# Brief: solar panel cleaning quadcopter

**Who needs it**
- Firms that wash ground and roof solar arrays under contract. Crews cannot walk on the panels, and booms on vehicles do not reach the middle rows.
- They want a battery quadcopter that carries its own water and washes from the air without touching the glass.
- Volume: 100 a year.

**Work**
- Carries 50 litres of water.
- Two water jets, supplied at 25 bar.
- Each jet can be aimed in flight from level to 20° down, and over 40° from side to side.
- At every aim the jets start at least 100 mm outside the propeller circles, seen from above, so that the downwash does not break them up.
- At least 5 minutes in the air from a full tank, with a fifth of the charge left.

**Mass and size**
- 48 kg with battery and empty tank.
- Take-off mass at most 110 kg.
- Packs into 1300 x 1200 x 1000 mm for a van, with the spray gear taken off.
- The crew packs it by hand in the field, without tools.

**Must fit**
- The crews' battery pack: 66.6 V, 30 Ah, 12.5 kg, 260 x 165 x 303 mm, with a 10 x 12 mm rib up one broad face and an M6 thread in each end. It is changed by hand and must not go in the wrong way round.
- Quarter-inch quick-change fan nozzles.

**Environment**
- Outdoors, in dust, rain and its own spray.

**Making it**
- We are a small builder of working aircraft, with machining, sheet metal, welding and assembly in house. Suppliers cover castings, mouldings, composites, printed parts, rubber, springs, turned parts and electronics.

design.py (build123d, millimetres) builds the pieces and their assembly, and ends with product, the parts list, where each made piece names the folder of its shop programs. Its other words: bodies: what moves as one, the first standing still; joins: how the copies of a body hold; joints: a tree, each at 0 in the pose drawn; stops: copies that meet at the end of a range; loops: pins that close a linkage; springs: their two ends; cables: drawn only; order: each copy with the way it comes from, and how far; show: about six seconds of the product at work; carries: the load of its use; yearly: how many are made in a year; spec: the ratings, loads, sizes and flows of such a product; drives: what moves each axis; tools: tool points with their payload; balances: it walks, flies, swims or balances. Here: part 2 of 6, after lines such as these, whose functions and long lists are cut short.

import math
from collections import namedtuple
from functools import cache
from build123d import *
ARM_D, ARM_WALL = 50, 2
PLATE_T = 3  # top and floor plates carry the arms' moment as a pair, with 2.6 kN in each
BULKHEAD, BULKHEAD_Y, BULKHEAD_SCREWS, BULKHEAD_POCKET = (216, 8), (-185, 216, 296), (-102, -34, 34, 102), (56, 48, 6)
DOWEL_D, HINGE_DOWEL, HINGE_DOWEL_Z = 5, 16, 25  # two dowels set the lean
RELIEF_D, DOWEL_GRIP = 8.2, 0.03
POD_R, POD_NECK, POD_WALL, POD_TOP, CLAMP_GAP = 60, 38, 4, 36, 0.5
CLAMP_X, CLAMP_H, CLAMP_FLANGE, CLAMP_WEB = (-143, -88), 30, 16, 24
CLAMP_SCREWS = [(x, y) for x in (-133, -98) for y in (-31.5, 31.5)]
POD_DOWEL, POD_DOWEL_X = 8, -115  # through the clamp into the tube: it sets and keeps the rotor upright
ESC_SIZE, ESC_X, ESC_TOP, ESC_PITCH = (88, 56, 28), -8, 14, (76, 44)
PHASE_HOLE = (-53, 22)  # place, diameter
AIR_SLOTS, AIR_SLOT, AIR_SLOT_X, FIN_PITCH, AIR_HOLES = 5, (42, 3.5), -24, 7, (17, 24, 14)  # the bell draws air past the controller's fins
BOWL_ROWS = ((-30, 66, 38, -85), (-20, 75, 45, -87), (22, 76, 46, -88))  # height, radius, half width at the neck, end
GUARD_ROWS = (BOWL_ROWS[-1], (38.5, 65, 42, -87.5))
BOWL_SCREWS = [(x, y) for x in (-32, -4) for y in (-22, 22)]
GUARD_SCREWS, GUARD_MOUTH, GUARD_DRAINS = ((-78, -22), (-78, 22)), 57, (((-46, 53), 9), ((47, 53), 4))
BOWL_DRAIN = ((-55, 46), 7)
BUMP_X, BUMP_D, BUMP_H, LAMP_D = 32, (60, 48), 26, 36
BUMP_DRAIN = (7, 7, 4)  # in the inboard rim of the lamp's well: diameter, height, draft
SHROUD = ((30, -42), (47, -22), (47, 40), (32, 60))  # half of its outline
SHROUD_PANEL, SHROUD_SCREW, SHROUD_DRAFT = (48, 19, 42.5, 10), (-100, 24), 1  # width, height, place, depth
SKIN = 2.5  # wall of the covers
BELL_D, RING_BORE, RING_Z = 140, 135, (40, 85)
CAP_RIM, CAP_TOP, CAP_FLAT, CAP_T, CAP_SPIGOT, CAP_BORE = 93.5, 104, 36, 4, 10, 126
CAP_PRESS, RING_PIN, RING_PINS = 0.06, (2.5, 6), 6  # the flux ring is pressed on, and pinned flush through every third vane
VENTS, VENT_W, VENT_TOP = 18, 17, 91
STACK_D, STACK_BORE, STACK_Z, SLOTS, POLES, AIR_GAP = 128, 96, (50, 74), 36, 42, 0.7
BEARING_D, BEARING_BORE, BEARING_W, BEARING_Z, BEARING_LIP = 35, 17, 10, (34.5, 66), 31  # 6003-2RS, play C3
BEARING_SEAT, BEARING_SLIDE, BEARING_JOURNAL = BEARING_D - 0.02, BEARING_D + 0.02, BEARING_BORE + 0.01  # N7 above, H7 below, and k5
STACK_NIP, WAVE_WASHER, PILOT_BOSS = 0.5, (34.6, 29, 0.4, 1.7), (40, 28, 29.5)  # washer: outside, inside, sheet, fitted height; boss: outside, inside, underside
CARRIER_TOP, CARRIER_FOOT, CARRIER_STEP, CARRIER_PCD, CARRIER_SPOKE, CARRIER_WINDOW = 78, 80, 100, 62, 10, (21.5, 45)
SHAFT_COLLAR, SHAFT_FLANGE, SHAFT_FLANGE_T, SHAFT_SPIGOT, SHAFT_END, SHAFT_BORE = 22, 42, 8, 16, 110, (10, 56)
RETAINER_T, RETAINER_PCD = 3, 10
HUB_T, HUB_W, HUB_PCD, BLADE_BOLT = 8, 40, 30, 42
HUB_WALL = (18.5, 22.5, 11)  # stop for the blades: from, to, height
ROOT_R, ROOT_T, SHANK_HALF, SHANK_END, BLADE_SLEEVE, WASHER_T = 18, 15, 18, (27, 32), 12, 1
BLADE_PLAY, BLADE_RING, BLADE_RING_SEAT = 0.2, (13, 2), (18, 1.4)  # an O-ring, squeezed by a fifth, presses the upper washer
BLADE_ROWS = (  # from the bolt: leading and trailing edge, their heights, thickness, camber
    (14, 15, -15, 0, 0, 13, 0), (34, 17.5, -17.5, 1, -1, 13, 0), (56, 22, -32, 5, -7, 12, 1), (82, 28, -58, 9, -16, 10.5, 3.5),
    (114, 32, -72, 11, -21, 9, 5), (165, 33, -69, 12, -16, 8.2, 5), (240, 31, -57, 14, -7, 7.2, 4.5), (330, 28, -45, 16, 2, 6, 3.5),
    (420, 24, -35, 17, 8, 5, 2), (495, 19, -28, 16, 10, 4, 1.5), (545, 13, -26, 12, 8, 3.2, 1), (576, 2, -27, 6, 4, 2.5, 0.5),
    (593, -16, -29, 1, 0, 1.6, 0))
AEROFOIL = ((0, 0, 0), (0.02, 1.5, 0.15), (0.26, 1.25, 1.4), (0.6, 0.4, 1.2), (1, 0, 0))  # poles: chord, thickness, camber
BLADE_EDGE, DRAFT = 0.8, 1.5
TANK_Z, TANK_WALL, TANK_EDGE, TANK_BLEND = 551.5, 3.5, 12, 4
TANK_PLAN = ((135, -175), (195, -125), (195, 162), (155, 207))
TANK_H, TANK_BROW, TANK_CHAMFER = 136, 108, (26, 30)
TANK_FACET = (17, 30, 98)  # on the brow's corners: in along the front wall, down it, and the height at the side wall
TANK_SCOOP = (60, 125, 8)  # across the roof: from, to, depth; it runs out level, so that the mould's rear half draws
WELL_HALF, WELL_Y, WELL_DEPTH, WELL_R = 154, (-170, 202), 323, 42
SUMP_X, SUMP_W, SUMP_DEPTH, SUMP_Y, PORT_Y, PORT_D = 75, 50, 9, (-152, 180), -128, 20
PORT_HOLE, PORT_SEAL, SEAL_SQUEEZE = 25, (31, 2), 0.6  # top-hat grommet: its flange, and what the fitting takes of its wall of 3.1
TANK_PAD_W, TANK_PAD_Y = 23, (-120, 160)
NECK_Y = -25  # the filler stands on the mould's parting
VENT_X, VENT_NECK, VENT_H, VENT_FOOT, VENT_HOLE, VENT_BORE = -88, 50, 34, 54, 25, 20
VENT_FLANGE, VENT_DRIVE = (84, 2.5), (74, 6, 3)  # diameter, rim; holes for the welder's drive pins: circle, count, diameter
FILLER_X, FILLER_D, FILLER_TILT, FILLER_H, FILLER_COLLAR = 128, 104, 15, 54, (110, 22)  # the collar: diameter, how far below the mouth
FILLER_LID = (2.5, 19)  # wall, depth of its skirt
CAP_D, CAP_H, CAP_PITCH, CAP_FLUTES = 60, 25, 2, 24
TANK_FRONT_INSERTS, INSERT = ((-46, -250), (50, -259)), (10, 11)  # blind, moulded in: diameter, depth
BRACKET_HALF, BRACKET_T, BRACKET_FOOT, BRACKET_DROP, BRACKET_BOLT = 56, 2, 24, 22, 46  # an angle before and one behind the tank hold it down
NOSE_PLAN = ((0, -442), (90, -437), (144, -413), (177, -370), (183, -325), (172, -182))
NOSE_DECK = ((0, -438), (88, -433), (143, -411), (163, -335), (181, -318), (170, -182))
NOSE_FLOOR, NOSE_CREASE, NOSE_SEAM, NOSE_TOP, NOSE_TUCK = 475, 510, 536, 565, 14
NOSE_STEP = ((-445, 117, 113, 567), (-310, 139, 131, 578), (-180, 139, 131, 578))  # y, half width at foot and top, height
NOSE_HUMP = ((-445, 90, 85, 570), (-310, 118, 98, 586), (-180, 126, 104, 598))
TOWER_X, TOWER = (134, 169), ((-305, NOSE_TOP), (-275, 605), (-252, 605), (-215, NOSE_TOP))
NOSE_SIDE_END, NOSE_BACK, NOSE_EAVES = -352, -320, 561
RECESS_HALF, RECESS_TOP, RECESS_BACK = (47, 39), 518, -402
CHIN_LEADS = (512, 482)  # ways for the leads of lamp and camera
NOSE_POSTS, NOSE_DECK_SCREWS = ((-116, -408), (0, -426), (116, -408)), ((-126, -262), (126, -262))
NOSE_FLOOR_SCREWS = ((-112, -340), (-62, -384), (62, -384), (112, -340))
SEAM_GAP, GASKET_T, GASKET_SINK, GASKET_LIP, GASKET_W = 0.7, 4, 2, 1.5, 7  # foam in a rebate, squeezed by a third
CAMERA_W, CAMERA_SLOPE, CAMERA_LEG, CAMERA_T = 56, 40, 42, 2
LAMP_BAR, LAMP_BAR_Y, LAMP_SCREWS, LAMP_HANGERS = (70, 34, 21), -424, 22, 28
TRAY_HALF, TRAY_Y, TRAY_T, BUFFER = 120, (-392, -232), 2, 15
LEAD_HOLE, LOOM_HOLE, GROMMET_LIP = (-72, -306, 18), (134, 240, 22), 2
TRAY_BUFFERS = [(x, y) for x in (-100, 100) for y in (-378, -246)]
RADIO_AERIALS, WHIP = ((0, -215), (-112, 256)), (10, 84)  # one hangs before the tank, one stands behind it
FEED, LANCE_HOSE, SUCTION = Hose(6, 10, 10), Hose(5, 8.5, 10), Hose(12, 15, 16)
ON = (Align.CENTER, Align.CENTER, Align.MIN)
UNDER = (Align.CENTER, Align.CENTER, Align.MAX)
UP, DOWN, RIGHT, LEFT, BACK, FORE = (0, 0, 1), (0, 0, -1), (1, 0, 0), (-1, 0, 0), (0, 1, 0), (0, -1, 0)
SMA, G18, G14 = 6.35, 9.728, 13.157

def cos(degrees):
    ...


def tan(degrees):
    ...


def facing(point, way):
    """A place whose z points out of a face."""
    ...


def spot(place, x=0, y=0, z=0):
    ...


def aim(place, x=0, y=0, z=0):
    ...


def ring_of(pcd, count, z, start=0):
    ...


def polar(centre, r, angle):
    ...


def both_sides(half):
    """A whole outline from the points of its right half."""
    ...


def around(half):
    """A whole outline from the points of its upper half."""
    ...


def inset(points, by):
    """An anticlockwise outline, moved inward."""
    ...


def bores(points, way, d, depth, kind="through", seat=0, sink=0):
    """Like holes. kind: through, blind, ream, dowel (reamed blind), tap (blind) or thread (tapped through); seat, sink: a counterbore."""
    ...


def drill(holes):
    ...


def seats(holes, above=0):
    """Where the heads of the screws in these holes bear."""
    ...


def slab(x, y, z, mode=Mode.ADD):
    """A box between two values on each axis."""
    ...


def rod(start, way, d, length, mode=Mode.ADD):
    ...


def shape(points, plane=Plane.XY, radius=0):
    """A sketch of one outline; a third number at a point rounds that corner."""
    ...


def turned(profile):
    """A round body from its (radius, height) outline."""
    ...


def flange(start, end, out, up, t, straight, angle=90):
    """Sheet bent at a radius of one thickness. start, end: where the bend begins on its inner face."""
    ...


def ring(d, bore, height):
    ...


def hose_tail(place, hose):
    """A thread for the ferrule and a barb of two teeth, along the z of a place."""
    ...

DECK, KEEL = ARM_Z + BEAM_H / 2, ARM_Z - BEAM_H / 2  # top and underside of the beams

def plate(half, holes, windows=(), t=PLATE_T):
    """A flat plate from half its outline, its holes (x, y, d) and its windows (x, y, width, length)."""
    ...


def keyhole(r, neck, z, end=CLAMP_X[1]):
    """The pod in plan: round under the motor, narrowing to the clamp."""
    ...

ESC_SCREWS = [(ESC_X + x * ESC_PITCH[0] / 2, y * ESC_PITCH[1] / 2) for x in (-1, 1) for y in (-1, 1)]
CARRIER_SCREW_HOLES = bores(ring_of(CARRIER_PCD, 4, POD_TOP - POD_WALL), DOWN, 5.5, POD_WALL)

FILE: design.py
MOTOR_BASE_HOLES = [
    *CARRIER_SCREW_HOLES,
    *bores([(PHASE_HOLE[0], 0, POD_TOP - POD_WALL)], DOWN, PHASE_HOLE[1], POD_WALL),
    *bores([(x * AIR_HOLES[0], y * AIR_HOLES[1], POD_TOP) for x in (-1, 1) for y in (-1, 1)], UP, AIR_HOLES[2], POD_WALL),
    *bores([(x, y, ESC_TOP) for x, y in ESC_SCREWS], DOWN, 3, 9, "tap"),
    *bores([(x, y, CLAMP_GAP) for x, y in CLAMP_SCREWS], DOWN, 5, CLAMP_FLANGE - CLAMP_GAP, "thread"),
    *bores([(x, y, POD_TOP) for x, y in GUARD_SCREWS], UP, 3, POD_WALL, "thread"),
    *bores([(POD_DOWEL_X, 0, CLAMP_H)], UP, DOWEL_D - DOWEL_GRIP, POD_DOWEL, "ream"),
    *[hole for way in (1, -1) for hole in bores([(SHROUD_SCREW[0], way * CLAMP_WEB, SHROUD_SCREW[1])], (0, way, 0), 3, 9, "tap")],
]
CABLE_NOTCH, WASHER_SEAT = 30, BEARING_Z[0] - WAVE_WASHER[3]


def clamp_half(x):
    """Half of the tube clamp, above the tube, from x toward the motor."""
    half = [(POD_NECK, CLAMP_GAP), (POD_NECK, CLAMP_FLANGE), (CLAMP_WEB, CLAMP_FLANGE), (CLAMP_WEB, CLAMP_H)]
    extrude(shape(both_sides(half), Plane.YZ.offset(x)), CLAMP_X[1] - CLAMP_X[0])
    rod((x, 0, 0), RIGHT, ARM_D, CLAMP_X[1] - CLAMP_X[0], Mode.SUBTRACT)


def make_motor_base():
    with BuildPart() as part:
        extrude(keyhole(POD_R, POD_NECK, CLAMP_GAP), POD_TOP - CLAMP_GAP)
        with BuildSketch(Plane.XY.offset(CLAMP_GAP)) as room:
            add(keyhole(POD_R - POD_WALL, POD_NECK - POD_WALL, 0, CLAMP_X[1] + POD_WALL))
            fillet(room.vertices().group_by(Axis.X)[0], 6.5)
        extrude(amount=POD_TOP - POD_WALL - CLAMP_GAP, mode=Mode.SUBTRACT)
        for x, y in ESC_SCREWS:
            rod((x, y, ESC_TOP), UP, 9, POD_TOP - POD_WALL - ESC_TOP)
        clamp_half(CLAMP_X[0])
        fillet(part.edges().filter_by(Axis.Z).filter_by(lambda edge: (edge.center() - Vector(CLAMP_X[1], 0, (CLAMP_FLANGE + CLAMP_H) / 2)).length < CLAMP_WEB + 1), 6.5)
        rod((CLAMP_X[1], 0, 0), RIGHT, CABLE_NOTCH, POD_WALL, Mode.SUBTRACT)
        for d, mode in zip(PILOT_BOSS, (Mode.ADD, Mode.SUBTRACT)):
            rod((0, 0, POD_TOP), DOWN, d, POD_TOP - PILOT_BOSS[2], mode)
        rod((0, 0, WASHER_SEAT), UP, BEARING_D + 0.1, POD_WALL, Mode.SUBTRACT)  # the lower bearing is the motor's pilot
        drill(MOTOR_BASE_HOLES)
    return part.part


CLAMP_CAP_HOLES = bores([(x - CLAMP_X[0], y, CLAMP_FLANGE) for x, y in CLAMP_SCREWS], UP, 5.5, CLAMP_FLANGE - CLAMP_GAP)


def make_clamp_cap():
    with BuildPart() as part:
        clamp_half(0)
        drill(CLAMP_CAP_HOLES)
    return part.part


def pod_loft(rows, by=0):
    loft([keyhole(r - by, neck - by, z, end + by) for z, r, neck, end in rows], ruled=True)


def neck_opening(z0, z1, lean):
    """Where the motor base passes through a cover's end wall."""
    half = [(POD_NECK + 1 + lean * (z - z0) * tan(DRAFT) + (lean < 0), z) for z in (z0, z1)]
    extrude(shape(both_sides(half), Plane.YZ.offset(CLAMP_X[1] - 1)), 5, mode=Mode.SUBTRACT)


BOWL_FLOOR, BUMP_FLOOR, ESC_FLOOR = BOWL_ROWS[0][0], BOWL_ROWS[0][0] - BUMP_H, ESC_TOP - ESC_SIZE[2]


def bump(wall):
    with Locations((BUMP_X, 0, BUMP_FLOOR + wall)):
        Cone(BUMP_D[1] / 2 - wall, BUMP_D[0] / 2 - wall, BUMP_H + 2, align=ON)


@cache
def bowl_outside():
    with BuildPart() as part:
        pod_loft(BOWL_ROWS)
        bump(0)
        with Locations(*[(x, y, BOWL_FLOOR) for x, y in BOWL_SCREWS]):
            Cone(3.6, 3.2, ESC_FLOOR - SKIN - BOWL_FLOOR, align=ON, mode=Mode.SUBTRACT)
        d, height, draft = BUMP_DRAIN
        with Locations((BUMP_X - BUMP_D[1] / 2, 0, BUMP_FLOOR)):
            Cone(d / 2, d / 2 - height * tan(draft), height, align=ON, mode=Mode.SUBTRACT)
    return part.part


def make_pod_bowl():
    (z0, *floor), *rows = BOWL_ROWS
    with BuildPart() as room:
        pod_loft([(z0 + SKIN, floor[0] + 1.5, floor[1] + 1, floor[2]), (rows[0][0] + 1, *rows[0][1:]), rows[1]], SKIN)
        bump(SKIN)
        with Locations(*[(x, y, BOWL_FLOOR) for x, y in BOWL_SCREWS]):
            Cone(5.6, 5.2, ESC_FLOOR - BOWL_FLOOR, align=ON, mode=Mode.SUBTRACT)
    with BuildPart() as part:
        add(bowl_outside())
        add(room.part, mode=Mode.SUBTRACT)
        neck_opening(0, POD_TOP, 1)
        with BuildSketch(Plane.XY.offset(BOWL_FLOOR)):
            with Locations((AIR_SLOT_X, 0)):
                with GridLocations(0, FIN_PITCH, 1, AIR_SLOTS):
                    SlotOverall(*AIR_SLOT)
        extrude(amount=SKIN, mode=Mode.SUBTRACT)
        drill(bores([(x, y, ESC_FLOOR) for x, y in BOWL_SCREWS], UP, 3.4, SKIN) + bores([(BUMP_X, 0, BUMP_FLOOR)], DOWN, LAMP_D, SKIN))
        (x, y), d = BOWL_DRAIN
        with Locations((x, y, BOWL_FLOOR), (x, -y, BOWL_FLOOR)):
            Cone(d / 2 - 0.1, d / 2 + 0.2, rows[0][0] + 1 - z0, align=ON, mode=Mode.SUBTRACT)
    return part.part


@cache
def guard_outside():
    """Its upright plate shuts the shroud."""
    top, end = GUARD_ROWS[1][0], GUARD_ROWS[1][3] + 0.2
    with BuildPart() as part:
        pod_loft(GUARD_ROWS)
        loft([shape(around([(end + lean, half), (end + SKIN + 0.2 - lean, half)]), Plane.XY.offset(z)) for z, half, lean in ((top, 40, 0), (49, 39.5, 0.2), (58, 29, 0.4))], ruled=True)
    return part.part


def make_pod_guard():
    """The ring round the motor's foot. It lies on the base, and on the bowl's rim."""
    seam, (_, r, neck, end) = GUARD_ROWS
    with BuildPart() as room:
        pod_loft([seam, (POD_TOP, r + 1.5, neck + 0.6, end)], SKIN + 0.3)
    with BuildPart() as part:
        add(guard_outside())
        add(room.part, mode=Mode.SUBTRACT)
        neck_opening(seam[0], POD_TOP, -1)
        with BuildSketch(Plane.XY.offset(POD_TOP)):
            Circle(GUARD_MOUTH)
            with Locations((PHASE_HOLE[0], 0)):
                Circle(PHASE_HOLE[1] / 2 + 3)
        extrude(amount=SKIN, mode=Mode.SUBTRACT)
        drill(bores([(x, y, POD_TOP + SKIN) for x, y in GUARD_SCREWS], UP, 3.4, SKIN))
        for (x, y), d in GUARD_DRAINS:
            with Locations((x, y, seam[0]), (x, -y, seam[0])):
                Cone(d / 2 + 0.2, d / 2 - 0.1, POD_TOP - seam[0], align=ON, mode=Mode.SUBTRACT)
    return part.part


SHROUD_END, SHROUD_LENGTH = CLAMP_X[1] - 0.3, CLAMP_X[1] - CLAMP_X[0] + SKIN
SHROUD_FACE = SHROUD_END - SHROUD_LENGTH
SHROUD_SIDE = SHROUD[1][0] + 1.5  # over its ribs


def shroud_panel(grow):
    width, height, z, depth = SHROUD_PANEL
    with BuildSketch(Plane.YZ.offset(SHROUD_FACE)) as sketch:
        with Locations((0, z)):
            RectangleRounded(width + 2 * grow, height + 2 * grow, 4 + grow)
    extrude(sketch.sketch, depth + grow, taper=SHROUD_DRAFT, mode=Mode.SUBTRACT)


@cache
def shroud_outside():
    with BuildPart() as part:
        extrude(shape(both_sides(SHROUD), Plane.YZ.offset(SHROUD_END), 5), -SHROUD_LENGTH, taper=SHROUD_DRAFT)
        chamfer(part.faces().sort_by(Axis.X)[0].edges(), 1.5)
        shroud_panel(0)
        for way in (1, -1):
            side = (way * (SHROUD_SIDE - 3.5), way * SHROUD_SIDE)
            for z in (4, 14, 34):  # ribs along the arm
                slab((SHROUD_FACE + 3, SHROUD_END), side, (z - 1.2, z + 1.2))
            for x in (-134, -122, -97):
                slab((x - 1.2, x + 1.2), side, (-18, -2))
            rod((SHROUD_SCREW[0], side[0], SHROUD_SCREW[1]), (0, way, 0), 8, 2)
            low, high = (Vector(way * y, z) for y, z in SHROUD[2:])
            with BuildSketch(Plane.YZ.offset(SHROUD_END)) as ribs:  # and on the shoulders
                with Locations(*[low + (high - low) * part_way - (low + high).normalized() for part_way in (0.3, 0.7)]):
                    Rectangle(4, 5, rotation=math.degrees(math.atan2((high - low).Y, (high - low).X)))
                with Locations(*[(way * y, high.Y - 1) for y in (7, 21)]):  # and on top
                    Rectangle(4, 5)
            extrude(ribs.sketch, 3 - SHROUD_LENGTH, taper=SHROUD_DRAFT)
    return part.part


def make_clamp_shroud():
    x, z = SHROUD_SCREW
    with BuildPart() as room:
        extrude(shape(inset(both_sides(SHROUD), SKIN), Plane.YZ.offset(SHROUD_END), 2.5), SKIN - SHROUD_LENGTH, taper=SHROUD_DRAFT)
        shroud_panel(2)
        for way in (1, -1):
            for rib in (z - 4.5, z + 4.5):  # these bear on the clamp, on both sides of the screw
                outline = [(SHROUD_FACE, rib - 1.15), (x + 4, rib - 0.65), (x + 4, rib + 0.65), (SHROUD_FACE, rib + 1.15)]
                extrude(shape(outline, Plane.XZ.offset(-way * (CLAMP_WEB + 0.1))), 25, dir=(0, way, 0), mode=Mode.SUBTRACT)
    with BuildPart() as part:
        add(shroud_outside())
        add(room.part, mode=Mode.SUBTRACT)
        rod((SHROUD_FACE, 0, 0), RIGHT, ARM_D + 0.6, SKIN, Mode.SUBTRACT)
        drill(SHROUD_HOLES)
    return part.part


SHROUD_HOLES = [hole for way in (1, -1) for hole in bores([(SHROUD_SCREW[0], way * SHROUD[1][0], SHROUD_SCREW[1])], (0, way, 0), 3.4, SKIN + 0.5)]


# ---------------------------------------------------------------- Motor

BOND = 0.06  # play on the diameter of a bonded seat
CARRIER_HOLES = bores(ring_of(CARRIER_PCD, 4, POD_TOP), DOWN, 5, 12, "tap")
BEARINGS_TOP = BEARING_Z[1] + BEARING_W
CARRIER_OUTSIDE = [((STACK_BORE - BOND) / 2 - 0.5, CARRIER_TOP), ((STACK_BORE - BOND) / 2, CARRIER_TOP - 0.5), ((STACK_BORE - BOND) / 2, STACK_Z[0]),
                   (CARRIER_STEP / 2, STACK_Z[0]), (CARRIER_STEP / 2, STACK_Z[0] - 3), (CARRIER_FOOT / 2, STACK_Z[0] - 3), (CARRIER_FOOT / 2, POD_TOP)]
CARRIER_INSIDE = [(BEARING_SLIDE / 2 + 0.5, POD_TOP), (BEARING_SLIDE / 2, POD_TOP + 0.5), (BEARING_SLIDE / 2, BEARING_Z[1] - 1), (BEARING_SEAT / 2, BEARING_Z[1]), (BEARING_SEAT / 2, BEARINGS_TOP),
                  (BEARING_LIP / 2, BEARINGS_TOP), (BEARING_LIP / 2, CARRIER_TOP)]


def make_stator_carrier():
    with BuildPart() as part:
        turned(CARRIER_OUTSIDE + CARRIER_INSIDE)
        with BuildSketch(Plane.XY.offset(POD_TOP)) as windows:
            Circle(CARRIER_WINDOW[1])
            Circle(CARRIER_WINDOW[0], mode=Mode.SUBTRACT)
            for turn in (0, 90):
                Rectangle(CARRIER_STEP, CARRIER_SPOKE, rotation=turn, mode=Mode.SUBTRACT)
            fillet(windows.vertices(), 6.5)
        extrude(amount=CARRIER_TOP - POD_TOP, mode=Mode.SUBTRACT)
        drill(CARRIER_HOLES)
    return part.part


SPACER_D, SPACER_LENGTH = BEARING_D - BOND, BEARING_Z[1] - BEARING_Z[0] - BEARING_W


def make_bearing_spacer():
    """Bonded in under the upper bearing. It ends short of the lower one, which the wave washer preloads with 60 N."""
    return ring(SPACER_D, BEARING_LIP, SPACER_LENGTH - STACK_NIP)


def make_wave_washer():
    """Three waves, 3.8 high when free."""
    outside, inside, t, height = WAVE_WASHER
    wave = lambda d: Edge.make_spline([(*polar((0, 0), d / 2, angle), (height - t) / 2 * (1 + cos(3 * angle))) for angle in range(0, 360, 10)], periodic=True)
    with BuildPart() as part:
        extrude(Face.make_surface_from_curves(wave(inside), wave(outside)), t, dir=UP)
    return part.part


SHAFT_SPACER_BORE, SPACER_COLLAR = BEARING_BORE + 0.2, (BEARING_LIP - 0.6, 3, 6)  # the collar centres it until the shaft is in: diameter, from, to
SPACER_OUTSIDE = [(SHAFT_COLLAR / 2, SPACER_LENGTH), (SHAFT_COLLAR / 2, SPACER_COLLAR[2]), (SPACER_COLLAR[0] / 2, SPACER_COLLAR[2]), (SPACER_COLLAR[0] / 2, SPACER_COLLAR[1]),
                  (SHAFT_COLLAR / 2, SPACER_COLLAR[1]), (SHAFT_COLLAR / 2, 0)]
SPACER_INSIDE = [(SHAFT_SPACER_BORE / 2 + 0.6, SPACER_LENGTH), (SHAFT_SPACER_BORE / 2, SPACER_LENGTH - 0.6), (SHAFT_SPACER_BORE / 2, 0)]


def make_shaft_spacer():
    """The shaft ends short of the lower bearing's face, so that the retainer clamps both inner rings through this."""
    with BuildPart() as part:
        turned(SPACER_OUTSIDE + SPACER_INSIDE[::-1])
    return part.part


CAP_UNDER, SHAFT_FOOT = CAP_TOP - CAP_T, BEARING_Z[0] + STACK_NIP
SHAFT_OUTSIDE = [(BEARING_JOURNAL / 2 - 0.5, SHAFT_FOOT), (BEARING_JOURNAL / 2, SHAFT_FOOT + 0.5), (BEARING_JOURNAL / 2, BEARINGS_TOP), (SHAFT_COLLAR / 2, BEARINGS_TOP),
                 (SHAFT_COLLAR / 2, CAP_UNDER - SHAFT_FLANGE_T), (SHAFT_FLANGE / 2, CAP_UNDER - SHAFT_FLANGE_T), (SHAFT_FLANGE / 2, CAP_UNDER),
                 (SHAFT_SPIGOT / 2 - 0.02, CAP_UNDER), (SHAFT_SPIGOT / 2 - 0.02, SHAFT_END - 0.8), (SHAFT_SPIGOT / 2 - 0.8, SHAFT_END)]
SHAFT_HOLES = [*bores(ring_of(HUB_PCD, 4, CAP_UNDER, 45), UP, 5, SHAFT_FLANGE_T, "thread"), *bores(ring_of(RETAINER_PCD, 3, SHAFT_FOOT), DOWN, 3, 8, "tap")]


def make_motor_shaft():
    with BuildPart() as part:
        turned([(0, SHAFT_FOOT), *SHAFT_OUTSIDE, (0, SHAFT_END)])
        drill(SHAFT_HOLES + bores([(0, 0, SHAFT_END)], UP, *SHAFT_BORE, "blind"))
    return part.part


RETAINER_HOLES = bores(ring_of(RETAINER_PCD, 3, 0), DOWN, 3.4, RETAINER_T)


def make_shaft_retainer():
    with BuildPart() as part:
        Cylinder(SHAFT_COLLAR / 2, RETAINER_T, align=ON)
        drill(RETAINER_HOLES)
    return part.part


CAP_FOOT = RING_Z[1] - CAP_SPIGOT
SPIGOT_R = (RING_BORE + CAP_PRESS) / 2
CAP_OUTSIDE = [(SPIGOT_R - 0.5, CAP_FOOT), (SPIGOT_R, CAP_FOOT + 0.5), (SPIGOT_R, RING_Z[1]), (BELL_D / 2, RING_Z[1]), (BELL_D / 2, CAP_RIM), (CAP_FLAT, CAP_TOP)]
CAP_INSIDE = [(SHAFT_SPIGOT / 2, CAP_TOP), (SHAFT_SPIGOT / 2, CAP_UNDER), (CAP_FLAT + 3, CAP_UNDER), (CAP_BORE / 2, CAP_RIM - 0.5), (CAP_BORE / 2, CAP_FOOT)]
CAP_HOLES = bores(ring_of(HUB_PCD, 4, CAP_UNDER, 45), DOWN, 5.5, CAP_T)


def ring_pin_holes(top):
    """Through ring and spigot; top is the height of the ring's upper edge."""
    return [hole for x, y, z in ring_of(BELL_D, RING_PINS, top - CAP_SPIGOT / 2, 180 / VENTS) for hole in bores([(x, y, z)], (x, y, 0), RING_PIN[0], (BELL_D - CAP_BORE) / 2 + 0.5)]


def make_bell_cap():
    """The vanes between its vents draw air through the windings."""
    with BuildPart() as part:
        turned(CAP_OUTSIDE + CAP_INSIDE)
        with BuildSketch(Plane.XY.offset(CAP_FOOT)):
            with PolarLocations(CAP_BORE / 2 + 3, VENTS):
                Rectangle(12, VENT_W)
        extrude(amount=VENT_TOP - CAP_FOOT, mode=Mode.SUBTRACT)
        drill(CAP_HOLES + ring_pin_holes(RING_Z[1]))
    return part.part


def make_flux_ring():
    height = RING_Z[1] - RING_Z[0]
    with BuildPart() as part:
        add(ring(BELL_D, RING_BORE, height))
        drill(ring_pin_holes(height))
    return part.part


def make_ring_pin():
    """Slotted spring pin, as it sits; its outer end lies on z = 0."""
    d, length = RING_PIN
    with BuildPart() as part:
        Cylinder((d + DOWEL_GRIP) / 2, length, align=UNDER)
        chamfer(part.edges().filter_by(GeomType.CIRCLE), 0.2)
        Hole(d / 2 - 0.5)
        slab((0, d), (-0.1, 0.1), (-length, 0), Mode.SUBTRACT)
    return part.part


def make_stator_stack():
    with BuildPart() as part:
        with BuildSketch():
            Circle(STACK_D / 2)
            with PolarLocations(STACK_D / 2, SLOTS):
                Rectangle(4, 2.5, mode=Mode.SUBTRACT)
            Circle(STACK_BORE / 2, mode=Mode.SUBTRACT)
        extrude(amount=STACK_Z[1] - STACK_Z[0])
    return part.part


COIL_H = 6


def make_stator_coils():
    """The winding's heads on one face of the stack."""
    with BuildPart() as part:
        with BuildSketch():
            Circle(STACK_BORE / 2 + 5)
            with PolarLocations(STACK_BORE / 2 + 9, SLOTS, 180 / SLOTS):
                Rectangle(9, 7.5)
            Circle(STACK_BORE / 2 + 3, mode=Mode.SUBTRACT)
        extrude(amount=COIL_H)
    return part.part


def make_magnet_ring():
    inner = STACK_D / 2 + AIR_GAP
    with BuildPart() as part:
        with BuildSketch():
            Circle((RING_BORE - BOND) / 2)
            Circle(inner, mode=Mode.SUBTRACT)
            with PolarLocations(inner, POLES):
                Rectangle(3, 1.2, mode=Mode.SUBTRACT)
        extrude(amount=STACK_Z[1] - STACK_Z[0])
    return part.part


ESC_HOLES = bores([(x, y, ESC_FLOOR) for x, y in ESC_SCREWS], DOWN, 3.4, ESC_SIZE[2])


ESC_TAPS = bores([(x, y, ESC_FLOOR) for x, y in BOWL_SCREWS], DOWN, 3, 8)


def make_speed_controller():
    with BuildPart() as part:
        with BuildSketch(Plane.XY.offset(ESC_FLOOR)):
            with Locations((ESC_X, 0)):
                RectangleRounded(*ESC_SIZE[:2], 5)
        extrude(amount=ESC_SIZE[2])
        with Locations((ESC_X, 0, ESC_FLOOR)):
            with GridLocations(0, FIN_PITCH, 1, 5):  # fins
                Box(ESC_SIZE[0] - 8, 2, 6, align=UNDER)
        drill(ESC_HOLES + ESC_TAPS)
    return part.part


def make_position_lamp():
    with BuildPart() as part:
        turned([(0, -1), (LAMP_D / 2 - 3, -1), (LAMP_D / 2, 0), (LAMP_D / 2, SKIN), (LAMP_D / 2 + 2, SKIN), (LAMP_D / 2 + 2, 9), (0, 9)])
    return part.part


# ---------------------------------------------------------------- Propeller

BLADE_STACK = ROOT_T + 2 * WASHER_T
BLADE_Z = CAP_TOP + HUB_T + BLADE_STACK / 2
HUB_PLATE_Z, SLEEVE_LENGTH = BLADE_Z + BLADE_STACK / 2 + BLADE_PLAY, BLADE_STACK + BLADE_PLAY + BLADE_RING_SEAT[1]
HUB_SCREW_HOLES = bores(ring_of(HUB_PCD, 4, HUB_T, 45), UP, 5.5, HUB_T)
HUB_HOLES = [*HUB_SCREW_HOLES, *bores([(0, 0, HUB_T)], UP, SHAFT_SPIGOT, HUB_T, "ream"), *bores([(way * BLADE_BOLT, 0, HUB_T) for way in (1, -1)], UP, 8, HUB_T, "thread")]
HUB_PLATE_HOLES = bores([(way * BLADE_BOLT, 0, HUB_T) for way in (1, -1)], UP, 8.2, HUB_T, seat=15, sink=3.2)
RING_SEATS = bores([(way * BLADE_BOLT, 0, 0) for way in (1, -1)], DOWN, *BLADE_RING_SEAT, "blind")
STOP_CORNER = Vector(HUB_WALL[1] - BLADE_BOLT, HUB_W / 2)
BLADE_FOLD = math.degrees(math.atan2(STOP_CORNER.Y, STOP_CORNER.X) - math.asin(SHANK_HALF / STOP_CORNER.length))
HUB_PLATE_RECESS = (60, 16, 2.5)


def make_propeller_hub():
    with BuildPart() as part:
        with BuildSketch():
            SlotCenterToCenter(2 * BLADE_BOLT, HUB_W)
        extrude(amount=HUB_T)
        for way in (1, -1):
            slab((way * HUB_WALL[0], way * HUB_WALL[1]), (-HUB_W / 2, HUB_W / 2), (HUB_T, HUB_T + HUB_WALL[2]))
        drill(HUB_HOLES)
    return part.part


def make_hub_plate():
    with BuildPart() as part:
        with BuildSketch():
            SlotCenterToCenter(2 * BLADE_BOLT, HUB_W)
        extrude(amount=HUB_T)
        chamfer(part.faces().sort_by(Axis.Z)[-1].edges(), 2)
        with BuildSketch(Plane.XY.offset(HUB_T)):
            SlotOverall(*HUB_PLATE_RECESS[:2])
        extrude(amount=-HUB_PLATE_RECESS[2], mode=Mode.SUBTRACT)
        drill(HUB_PLATE_HOLES + RING_SEATS)
    return part.part


def make_blade_sleeve():
    return ring(BLADE_SLEEVE - 0.2, 8.2, SLEEVE_LENGTH)


def make_blade_washer():
    return ring(2 * SHANK_HALF - 2, BLADE_SLEEVE + 0.2, WASHER_T)


def make_blade_ring():
    with BuildPart() as part:
        Torus(sum(BLADE_RING) / 2, BLADE_RING[1] / 2)
    return part.part


def faired(rows, x):
    """The row at any place, on a smooth curve through the given ones."""
    n = max(k for k in range(len(rows) - 1) if rows[k][0] <= x)
    before, a, b, after = rows[max(n - 1, 0)], rows[n], rows[n + 1], rows[min(n + 2, len(rows) - 1)]
    span = b[0] - a[0]
    t = (x - a[0]) / span
    return [(1 - t) ** 2 * ((1 + 2 * t) * q + t * span * (r - p) / (b[0] - before[0])) + t ** 2 * ((3 - 2 * t) * r - (1 - t) * span * (s - q) / (after[0] - a[0]))
            for p, q, r, s in zip(before, a, b, after)]


BLADE_SECTIONS = [faired(BLADE_ROWS, x) for x in (*range(BLADE_ROWS[0][0], BLADE_ROWS[-1][0], 20), BLADE_ROWS[-1][0])]


def aerofoil(row, face):
    """Poles of a section's upper face (1) or lower face (-1)."""
    x, lead, trail, lead_z, trail_z, thick, camber = row
    return [(x, lead + s * (trail - lead), lead_z + s * (trail_z - lead_z) + camber * c + face * (BLADE_EDGE + (thick - BLADE_EDGE) * t) / 2) for s, t, c in AEROFOIL]


def blade_section(row):
    upper, lower = aerofoil(row, 1), aerofoil(row, -1)
    return Face(Wire([Edge.make_bezier(*upper), Edge.make_line(upper[-1], lower[-1]), Edge.make_bezier(*lower[::-1]), Edge.make_line(lower[0], upper[0])]))


ROOT_PLAN = around([(0, SHANK_HALF), (SHANK_END[0], SHANK_HALF), (SHANK_END[1], 12)])


@cache
def make_anticlockwise_blade():
    """Solid carbon-filled nylon, 8 % thick: free of flutter to 5000 rpm even when moist. At 3300 rpm it pulls 7.5 kN, 21 MPa beside the eye."""
    with BuildPart() as part:
        with BuildSketch() as root:
            Circle(ROOT_R)
            add(shape(ROOT_PLAN))
        for way in (UP, DOWN):
            extrude(root.sketch, ROOT_T / 2, dir=way, taper=DRAFT)
        loft([blade_section(row) for row in BLADE_SECTIONS])
        Hole(BLADE_SLEEVE / 2)
    return part.part


def make_clockwise_blade():
    with BuildPart() as part:
        add(mirror(make_anticlockwise_blade(), Plane.XZ, mode=Mode.PRIVATE))
    return part.part


# ---------------------------------------------------------------- Tank

FILLER = Pos(FILLER_X, NECK_Y, TANK_H) * Rot(0, FILLER_TILT, 0) * Pos(0, 0, FILLER_H)  # the middle of its mouth
FILLER_BORE = FILLER_D - 16
SUMP_Z = -WELL_DEPTH - SUMP_DEPTH
TANK_MOUNT_HOLES = [hole for y, way in zip(WELL_Y, (FORE, BACK)) for hole in bores([(side * BRACKET_BOLT, y, KEEL - PLATE_T - BRACKET_DROP - TANK_Z) for side in (1, -1)], way, *INSERT, "blind")]
TANK_INSERTS = TANK_MOUNT_HOLES + bores([(x, WELL_Y[0], z) for x, z in TANK_FRONT_INSERTS], FORE, *INSERT, "blind")
TANK_PORTS = bores([(side * SUMP_X, PORT_Y, SUMP_Z) for side in (1, -1)], DOWN, PORT_HOLE, TANK_WALL + 1)
TANK_HOLES = [*TANK_PORTS, *bores([(VENT_X, NECK_Y, TANK_H)], UP, VENT_HOLE, TANK_WALL + 1)]


@cache
def tank_outside():
    half, front_y, brow_run = TANK_PLAN[1][0], TANK_PLAN[0][1], NECK_Y - 50 - TANK_PLAN[0][1]
    with BuildPart() as head:
        extrude(shape(both_sides(TANK_PLAN)), TANK_H)
        side = [(front_y - 50, -50), (300, -50), (300, TANK_H + 50), (NECK_Y - 50 + 50 * brow_run / (TANK_H - TANK_BROW), TANK_H + 50), (front_y - 50, TANK_BROW - 50 * (TANK_H - TANK_BROW) / brow_run)]
        extrude(shape(side, Plane.YZ), 300, both=True, mode=Mode.INTERSECT)
        run, drop = TANK_CHAMFER
        extrude(shape(both_sides([(half + run, -50), (half + run, TANK_H - 2 * drop), (half - 2 * run, TANK_H + drop)]), Plane.XZ), 300, both=True, mode=Mode.INTERSECT)
        start, end, depth = TANK_SCOOP
        extrude(shape([(start, TANK_H), (end, TANK_H - depth), (300, TANK_H - depth), (300, TANK_H)], Plane.YZ), 300, both=True, mode=Mode.SUBTRACT)
        top, low = Vector(TANK_PLAN[0][0] - TANK_FACET[0], front_y, TANK_BROW), Vector(*TANK_PLAN[0], TANK_BROW - TANK_FACET[1])
        out = (low - top).cross(Vector(*TANK_PLAN[1], TANK_FACET[2]) - top)
        for way in (1, -1):
            split(bisect_by=Plane(origin=(way * top.X, top.Y, top.Z), z_dir=(way * out.X, out.Y, out.Z)), keep=Keep.BOTTOM)
        fillet(head.edges(), TANK_EDGE)
    with BuildPart() as part:
        with BuildSketch(Plane.XY.offset(-WELL_DEPTH)):
            with Locations((0, sum(WELL_Y) / 2)):
                RectangleRounded(2 * WELL_HALF, WELL_Y[1] - WELL_Y[0], WELL_R)
        extrude(amount=WELL_DEPTH + TANK_EDGE + 2)
        fillet(part.faces().sort_by(Axis.Z)[0].edges(), TANK_EDGE)
        add(head.part)
        fillet(part.edges(Select.NEW), TANK_BLEND)
        for way in (1, -1):
            with BuildPart() as sump:
                slab([way * SUMP_X + s * SUMP_W / 2 for s in (-1, 1)], SUMP_Y, (SUMP_Z, 30 - WELL_DEPTH))
                fillet(sump.edges(), 8)
            fillet(part.edges(Select.NEW), TANK_BLEND)
        with BuildPart(mode=Mode.PRIVATE) as filler:
            neck, collar, below, foot = FILLER_D / 2, FILLER_COLLAR[0] / 2, -FILLER_COLLAR[1], -FILLER_H - 24
            turned([(0, 0), (neck, 0, 6), (neck, below + 2, 5), (collar, below - 3, 5), (collar, foot), (0, foot)])
        add(FILLER * filler.part)
    return part.part


def make_tank():
    room, r, depth = offset(tank_outside(), -TANK_WALL), INSERT[0] / 2 + TANK_WALL, INSERT[1] + TANK_WALL - 1
    with BuildPart() as boss:
        turned([(0, 0), (r, 0), (r, -depth, TANK_WALL), (0, -depth)])
    with BuildPart() as part:
        add(tank_outside())
        add(room, mode=Mode.SUBTRACT)
        rod(FILLER.position, aim(FILLER, z=-1), FILLER_BORE, TANK_WALL + 2, Mode.SUBTRACT)
        with Locations(*seats(TANK_INSERTS, -1)):  # the wall closes behind each insert
            add(boss.part)
        drill(TANK_HOLES + TANK_INSERTS)
    return part.part


VENT_RELIEF = (VENT_NECK - 3, 6, 12)  # diameter, from, to
VENT_OUTSIDE = [(VENT_NECK / 2 - 1.2, VENT_H), (VENT_NECK / 2, VENT_H - 1.2), (VENT_NECK / 2, VENT_RELIEF[2]), (VENT_RELIEF[0] / 2, VENT_RELIEF[2]), (VENT_RELIEF[0] / 2, VENT_RELIEF[1]),
                (VENT_FOOT / 2, VENT_RELIEF[1]), (VENT_FLANGE[0] / 2, VENT_FLANGE[1]), (VENT_FLANGE[0] / 2, 0), (VENT_HOLE / 2 - 0.05, 0), (VENT_HOLE / 2 - 0.05, -TANK_WALL)]
VENT_INSIDE = [(VENT_NECK / 2 - 5, VENT_H), (VENT_NECK / 2 - 5, 4), (VENT_BORE / 2, 4), (VENT_BORE / 2, -TANK_WALL)]
VENT_HOLES = bores(ring_of(*VENT_DRIVE[:2], VENT_RELIEF[1] - 1), UP, VENT_DRIVE[2], VENT_RELIEF[1] - 1)


def make_vent_neck():
    """Spin-welded into the tank's roof. Thread M50 x 2."""
    with BuildPart() as part:
        turned(VENT_OUTSIDE + VENT_INSIDE[::-1])
        drill(VENT_HOLES)
    return part.part


TANK_CAP_OUTSIDE = [(CAP_D / 2, 3 - CAP_H), (CAP_D / 2, 1), (CAP_D / 2 - 2, 3), (9, 3), (8, 4.5)]
TANK_CAP_FLUTES = bores(ring_of(CAP_D + 4.4, CAP_FLUTES, 3), UP, 6, CAP_H - 5)


def make_tank_cap():
    """Its origin is the face that bears on the neck."""
    neck = VENT_NECK / 2
    with BuildPart() as part:
        turned([(0, 0), (neck, 0), (neck, 3 - CAP_H), *TANK_CAP_OUTSIDE, (0, TANK_CAP_OUTSIDE[-1][1])])
        drill(TANK_CAP_FLUTES)
        Hole(3)  # breather, for 18 L/min
    return part.part


BASKET = ((FILLER_BORE / 2 - 0.6, -8), (FILLER_BORE / 2 - 8, -70))  # radius and height of its cone's ends

NUB, NUB_ARC, GAUZE_T = 0.5, 8, 0.2


def make_filler_strainer():
    """A ribbed basket. Its collar springs oval, so that two nubs click under the filler's lip at 45 N; 20 N on the tab peel it out."""
    (top, band), (foot, floor), lip = *BASKET, -TANK_WALL - 0.2
    r = FILLER_BORE / 2
    with BuildPart() as nub:
        revolve(shape([(top - 1, 0), (r - 0.1, 0), (r - 0.1, lip), (r + NUB, lip - NUB), (top, band), (top - 1, band)], Plane.XZ), Axis.Z, NUB_ARC)
    with BuildPart() as part:
        turned([(r - 2.5, 3), (FILLER_D / 2 - 4, 3), (FILLER_D / 2 - 3, 0), (top, 0), *BASKET, (0, floor), (0, floor + 2), (foot - 2.3, floor + 2), (r - 2.5, band)])
        for z, height, width in ((-31, 19, 27), (-64, 29, 23)):
            with Locations((0, 0, z)):
                with PolarLocations(r - 4, 8, 10):
                    Box(20, width, height, align=ON, mode=Mode.SUBTRACT)
        with Locations((0, 0, floor)):
            with PolarLocations(20, 8):
                Cylinder(5, 6, mode=Mode.SUBTRACT)
        with PolarLocations(0, 2, 90 - NUB_ARC / 2):
            add(nub.part)
        slab((-10, 10), (3 - r, 15 - r), (band - 3, band))  # the tab
    return part.part


def make_strainer_gauze():
    """A sock of 0.5 mm mesh, bonded over the basket."""
    (top, band), (foot, floor) = BASKET
    rim = top - 2 * (top - foot) / (band - floor)
    with BuildPart() as part:
        turned([(0, floor), (foot, floor), (rim, band - 2), (rim + GAUZE_T, band - 2), (foot + GAUZE_T, floor - GAUZE_T), (0, floor - GAUZE_T)])
    return part.part


def make_filler_lid():
    """A soft cap, drawn as it sits, stretched over the filler's neck. It rests on the strainer's rim."""
    r, (t, depth) = FILLER_D / 2, FILLER_LID
    with BuildPart() as part:
        turned([(0, 3), (r, 3), (r, 3 - depth), (r + t, 3 - depth), (r + t, 3 + t), (0, 3 + t)])
    return part.part


INSERT_THREAD = bores([(0, 0, 0)], UP, 6, INSERT[1] - 2)


def make_tank_insert():
    """Its mouth lies on z = 0"""
    with BuildPart() as part:
        Cylinder(INSERT[0] / 2, INSERT[1], align=UNDER)
        drill(INSERT_THREAD)
    return part.part


BRACKET_SLOT, BRACKET_HOLES, BRACKET_SCREW, BRACKET_LEG = 5, (4.5, 6.6), 14.5, BRACKET_DROP + 10 - 2 * BRACKET_T  # the slots take up the tank's shrinkage


def make_tank_bracket():
    """It lies under the floor plate, on the middle screws of a bulkhead, and against the tank's wall at y = 0."""
    t = BRACKET_T
    with BuildPart() as part:
        slab((-BRACKET_HALF, BRACKET_HALF), (2 * t, BRACKET_FOOT), (-t, 0))
        flange((-BRACKET_HALF, 2 * t, -t), (BRACKET_HALF, 2 * t, -t), FORE, DOWN, t, BRACKET_LEG)
        for (plane, x, y), d in zip(((Plane.XY, BULKHEAD_SCREWS[2], BRACKET_SCREW), (Plane.XZ, BRACKET_BOLT, -BRACKET_DROP)), BRACKET_HOLES):
            with BuildSketch(plane):
                with Locations((x, y), (-x, y)):
                    SlotCenterToCenter(BRACKET_SLOT, d, rotation=90)
            extrude(amount=-t, mode=Mode.SUBTRACT)
    return part.part


def make_tank_pad():
    """Spreads the water's weight along the beam"""
    with BuildPart() as part:
        slab((-TANK_PAD_W / 2, TANK_PAD_W / 2), TANK_PAD_Y, (0, TANK_Z - DECK))
    return part.part


SEAL_END = -TANK_WALL - 2


def make_port_seal():
    r, bore, (flange_d, t) = PORT_HOLE / 2, PORT_D / 2 - SEAL_SQUEEZE, PORT_SEAL
    with BuildPart() as part:
        turned([(bore, t), (flange_d / 2, t), (flange_d / 2, 0), (r, 0), (r, -TANK_WALL), (r + 0.8, -TANK_WALL), (r - 0.5, SEAL_END), (bore, SEAL_END)])
    return part.part


def port_fitting(outside):
    """A fitting in a port's seal, z out of the tank from the seal's flange; its barb catches behind the seal."""
    r, barb = PORT_D / 2, SEAL_END - PORT_SEAL[1]
    with BuildPart() as part:
        turned([(0, -30), (r - 2, -30), (r + 0.6, barb - 0.8), (r + 0.6, barb), (r, barb), (r, 0), *outside, (0, outside[-1][1])])
    return part.part


DRAIN_TAIL = facing((0, -13, 13), FORE)


def make_level_switch():
    """It also takes the drain hose."""
    with BuildPart() as part:
        add(port_fitting([(15, 0), (15, 3), (12, 4), (12, 20)]))
        with BuildSketch():
            SlotOverall(48, 12)  # wings
        extrude(amount=7)
        rod(DRAIN_TAIL.position, BACK, 12, 6)
        hose_tail(DRAIN_TAIL, FEED)
        rod(DRAIN_TAIL.position, BACK, FEED.bore - 1.4, 13, Mode.SUBTRACT)
        rod((0, 0, -30), UP, 8, 46, Mode.SUBTRACT)
        rod((-PORT_D, 0, -12), RIGHT, 6, 2 * PORT_D, Mode.SUBTRACT)
    return part.part


OUTLET_TAIL = facing((0, 27, 11), BACK)


def make_tank_outlet():
    with BuildPart() as part:
        add(port_fitting([(15, 0), (15, 2), (10, 2.5), (10, 21)]))
        for d, mode in ((SUCTION.thread + 1, Mode.ADD), (SUCTION.bore - 1.4, Mode.SUBTRACT)):
            rod(OUTLET_TAIL.position, FORE, d, OUTLET_TAIL.position.Y, mode)
        hose_tail(OUTLET_TAIL, SUCTION)
        rod((0, 0, -30), UP, SUCTION.bore + 1, 48, Mode.SUBTRACT)
        for z in (-13, -22):  # these let it draw the sump empty
            rod((-PORT_D, 0, z), RIGHT, 7, 2 * PORT_D, Mode.SUBTRACT)
    return part.part


# ---------------------------------------------------------------- Nose

SEAM_LOW, SEAM_HIGH = NOSE_SEAM - SEAM_GAP / 2, NOSE_SEAM + SEAM_GAP / 2
GASKET_Z = SEAM_LOW - GASKET_SINK


def nose_level(plan, z, by):
    return shape(inset(both_sides(plan), by), Plane.XY.offset(z))


def nose_band(z, by):
    """The strip along the seam, from so far inside the outline to the gasket's inner edge."""
    with BuildSketch(Plane.XY.offset(z)) as band:
        Polygon(*inset(both_sides(NOSE_PLAN), by), align=None)
        Polygon(*inset(both_sides(NOSE_PLAN), GASKET_W), align=None, mode=Mode.SUBTRACT)
    return band.sketch


def ridge(rows, wall):
    """A raised facet of the cover, lofted from front to back."""
    sections = []
    for y, foot, top, z in rows:
        outline = both_sides([(foot, NOSE_TOP - 10), (foot, NOSE_TOP), (top, z)])
        sections.append(shape(inset(outline, wall), Plane.XZ.offset(-y)))
    with BuildPart() as part:
        loft(sections, ruled=True)
        extrude(nose_level(NOSE_DECK, NOSE_TOP - 5, wall + 0.5), 60, mode=Mode.INTERSECT)
    return part.part


@cache
def cover_body(wall):
    with BuildPart() as part:
        loft([nose_level(NOSE_PLAN, SEAM_HIGH - wall / 10, wall), nose_level(NOSE_DECK, NOSE_TOP - wall, wall)], ruled=True)
        add(ridge(NOSE_STEP, wall))
        add(ridge(NOSE_HUMP, wall))
        tower = inset([(TOWER[0][0], NOSE_TOP - 8), (TOWER[3][0], NOSE_TOP - 8), *TOWER[::-1]], wall)
        for x in (TOWER_X[0], -TOWER_X[1]):
            extrude(shape(tower, Plane.YZ.offset(x + wall)), TOWER_X[1] - TOWER_X[0] - 2 * wall)
    return part.part


COVER_SEAT = NOSE_TOP - 1  # the heads of the front screws bear here
COVER_BOSS = COVER_SEAT - 5
DECK_SEAT = NOSE_STEP[2][3] - 3


def make_nose_cover():
    with BuildPart() as room:
        add(cover_body(SKIN))
        extrude(nose_band(SEAM_HIGH - 1, 0), SKIN + 1, mode=Mode.SUBTRACT)  # the flange that presses the gasket
        for x, y in NOSE_POSTS:
            rod((x, y, COVER_BOSS), UP, 11, 40, Mode.SUBTRACT)
        for x, y in NOSE_DECK_SCREWS:
            rod((x, y, DECK + PLATE_T), UP, 11, 60, Mode.SUBTRACT)
        slab((-200, 200), (NOSE_SIDE_END, 0), (0, DECK + PLATE_T))
        slab((-BULKHEAD[0] / 2, BULKHEAD[0] / 2), (BULKHEAD_Y[0] - 6, 0), (DECK, DECK + PLATE_T + 3))
        for way in (1, -1):  # room for the hinges and the frame's bolts
            slab((way * 140, way * 200), (NOSE_SIDE_END, 0), (DECK, NOSE_EAVES))
    with BuildPart() as part:
        add(cover_body(0))
        for x in (TOWER_X[0], TOWER_X[1] - 3, -TOWER_X[0] - 3, -TOWER_X[1]):  # lips on the towers
            slab((x, x + 3), (TOWER[1][0], TOWER[2][0]), (TOWER[1][1], TOWER[1][1] + 3))
        add(room.part, mode=Mode.SUBTRACT)
        drill(bores([(x, y, COVER_SEAT + 20) for x, y in NOSE_POSTS] + [(x, y, DECK_SEAT + 20) for x, y in NOSE_DECK_SCREWS], UP, 3.4, 50, seat=6.5, sink=20))
    return part.part


@cache
def chin_body(wall):
    outline = both_sides([(RECESS_HALF[0], NOSE_FLOOR - 10), (RECESS_HALF[0], NOSE_CREASE - 4), (RECESS_HALF[1], RECESS_TOP)])
    with BuildPart() as part:
        loft([nose_level(NOSE_PLAN, NOSE_FLOOR + wall, NOSE_TUCK + wall * 0.7), nose_level(NOSE_PLAN, NOSE_CREASE, wall), nose_level(NOSE_PLAN, GASKET_Z - wall if wall else SEAM_LOW, wall)], ruled=True)
        extrude(shape(inset(outline, -wall), Plane.XZ.offset(-RECESS_BACK - wall)), 60, mode=Mode.SUBTRACT)
    return part.part


CHIN_HOLES = bores([(x, y, NOSE_FLOOR) for x, y in NOSE_FLOOR_SCREWS], DOWN, 3.4, KEEL - PLATE_T - NOSE_FLOOR)
LAMP_ROOF_HOLES = bores([(way * LAMP_HANGERS, LAMP_BAR_Y, RECESS_TOP + SKIN) for way in (1, -1)], UP, 3.4, SKIN)


def make_nose_chin():
    with BuildPart() as part:
        add(chin_body(0))
        add(chin_body(SKIN), mode=Mode.SUBTRACT)
        for z, by in ((GASKET_Z - SKIN - 1, GASKET_W), (GASKET_Z, GASKET_LIP)):  # ledge and lip for the gasket
            extrude(nose_level(NOSE_PLAN, z, by), SEAM_HIGH - z, mode=Mode.SUBTRACT)
        slab((-200, 200), (NOSE_BACK, 0), (0, 600), Mode.SUBTRACT)
        slab((-200, 200), (NOSE_SIDE_END, 0), (NOSE_FLOOR + 8, 600), Mode.SUBTRACT)
        for way in (1, -1):
            slab((way * 150, way * 200), (NOSE_SIDE_END, 0), (0, 600), Mode.SUBTRACT)
        for x, y in NOSE_POSTS:
            foot = (NOSE_FLOOR if x else RECESS_TOP) + 1
            rod((x, y, foot + (8 if x else 0)), UP, 9, COVER_BOSS - foot - (8 if x else 0))
        for x, y in NOSE_FLOOR_SCREWS:
            rod((x, y, NOSE_FLOOR + 1), UP, 10, KEEL - PLATE_T - NOSE_FLOOR - 1)
        drill(CHIN_HOLES + LAMP_ROOF_HOLES + bores([(x, y, COVER_BOSS) for x, y in NOSE_POSTS], UP, 2.3, 11, "blind"))
        drill(bores([(0, RECESS_BACK, z) for z in CHIN_LEADS], FORE, 6, SKIN))
    return part.part


def make_nose_gasket():
    """Keeps spray out of the seam. The nose is only a rain cover: it is open behind and below, and the units in it are splash-proof."""
    with BuildPart() as part:
        extrude(nose_band(0, GASKET_LIP + 0.4), GASKET_T)
        slab((-200, 200), (NOSE_SIDE_END, 0), (0, GASKET_T), Mode.SUBTRACT)
    return part.part


LAMP_BAR_HOLES = [hole for x, z, way in ((LAMP_HANGERS, 0, UP), (LAMP_SCREWS, -LAMP_BAR[2], DOWN)) for hole in bores([(x, 0, z), (-x, 0, z)], way, 3, 8)]


def make_lamp_bar():
    """Its top face lies on z = 0."""
    with BuildPart() as part:
        Box(*LAMP_BAR, align=UNDER)
        fillet(part.edges().filter_by(Axis.Z), 6)
        with Locations((0, -LAMP_BAR[1] / 2, -LAMP_BAR[2] / 2)):
            Box(LAMP_BAR[0] - 16, 3, 10, mode=Mode.SUBTRACT)  # window
        drill(LAMP_BAR_HOLES)
    return part.part


# Camera bracket: its origin lies on the upper face, under the middle of the lamp bar.
CAMERA_FLAT = (-LAMP_BAR[1] / 2, 8)
CAMERA_FACE = Pos(0, CAMERA_FLAT[0], -2 * CAMERA_T) * Rot(CAMERA_SLOPE, 0, 0) * Pos(0, 0, 2 * CAMERA_T)  # where its sloping leg begins
CAMERA_SCREWS, CAMERA_CORNER = [(way * 17, -18) for way in (1, -1)], 16


def make_camera_bracket():
    half = CAMERA_W / 2
    with BuildPart() as part:
        slab((-half, half), CAMERA_FLAT, (-CAMERA_T, 0))
        flange((-half, CAMERA_FLAT[0], -CAMERA_T), (half, CAMERA_FLAT[0], -CAMERA_T), FORE, DOWN, CAMERA_T, CAMERA_LEG, CAMERA_SLOPE)
        fillet(part.edges().filter_by(lambda edge: abs(edge.length - CAMERA_T) < 0.01).sort_by(Axis.Y)[:2], CAMERA_CORNER)
        drill(bores([(way * LAMP_SCREWS, 0, 0) for way in (1, -1)], UP, 3.4, CAMERA_T))
        drill(bores([spot(CAMERA_FACE, x, y) for x, y in CAMERA_SCREWS], aim(CAMERA_FACE, z=1), 3.4, CAMERA_T))
    return part.part


def make_camera():
    with BuildPart() as part:
        slab((-22, 22), (-34, -8), (-20, 0))
        fillet(part.edges().filter_by(Axis.Z), 6)
        rod((0, -34, -11), FORE, 15, 4)
        drill(bores([(x, y, 0) for x, y in CAMERA_SCREWS], UP, 3, 8))
    return part.part


# ---------------------------------------------------------------- Avionics and supply

TRAY_Z = KEEL + BUFFER
MODULE_Z = TRAY_Z + TRAY_T


def make_avionics_tray():
    half = [(TRAY_HALF - 12, TRAY_Y[0]), (TRAY_HALF, TRAY_Y[0] + 12), (TRAY_HALF, TRAY_Y[1] - 8), (TRAY_HALF - 8, TRAY_Y[1])]
    return plate(half, [(x, y, 4.5) for x, y in TRAY_BUFFERS] + [(side * LEAD_HOLE[0], *LEAD_HOLE[1:]) for side in (1, -1)], t=TRAY_T)


def module(length, width, height, sockets, fan=0):
    """A cased board on z = 0, with a row of keyed sockets in its rear face."""
    with BuildPart() as part:
        Box(length, width, height, align=ON)
        fillet(part.edges().filter_by(Axis.Z), 4)
        chamfer(part.faces().sort_by(Axis.Z)[-1].edges(), 1)
        with Locations((0, width / 2, height / 2)):
            with GridLocations((length - 10) / sockets, 0, sockets, 1):
                Box((length - 10) / sockets - 2, 8, 6, mode=Mode.SUBTRACT)
        if fan:
            with Locations((0, 0, height)):
                Box(fan, fan, 8, align=ON)
                with Locations((0, 0, 8)):
                    Cylinder(fan / 2 - 1.5, 6, align=UNDER, mode=Mode.SUBTRACT)
                Cylinder(fan / 5, 7, align=ON)
    return part.part


def make_flight_controller():
    return module(73, 46, 18, 6)


def make_radio_unit():
    return module(56, 46, 17, 3, fan=30)


def make_bus_hub():
    return module(56, 44, 14, 4)


def make_converter():
    return module(90, 44, 20, 4)


def make_rtk_receiver():
    return module(56, 42, 15, 3)


def make_rtk_aerial():
    with BuildPart() as part:
        Cylinder(13, 40, align=ON)
        fillet(part.edges().sort_by(Axis.Z)[-1], 5)
    return part.part


AERIAL_STUD, AERIAL_NUT = 8, (8, 2)


def make_radio_aerial():
    """A whip on an SMA bulkhead socket."""
    r, length = WHIP[0] / 2, WHIP[1]
    with BuildPart() as part:
        turned([(0, -AERIAL_STUD), (SMA / 2, -AERIAL_STUD), (SMA / 2, 0), (r, 0), (r, 20), (r - 1.5, length, 2), (0, length)])
    return part.part


def make_aerial_nut():
    with BuildPart() as part:
        hexagon((0, 0, 0), UP, *AERIAL_NUT)
        Hole(SMA / 2)
    return part.part


def make_rubber_buffer():
    with BuildPart() as part:
        Cylinder(BUFFER / 2, BUFFER, align=ON)
        drill(bores([(0, 0, 0)], DOWN, 4, 7) + bores([(0, 0, BUFFER)], UP, 4, 7))
    return part.part
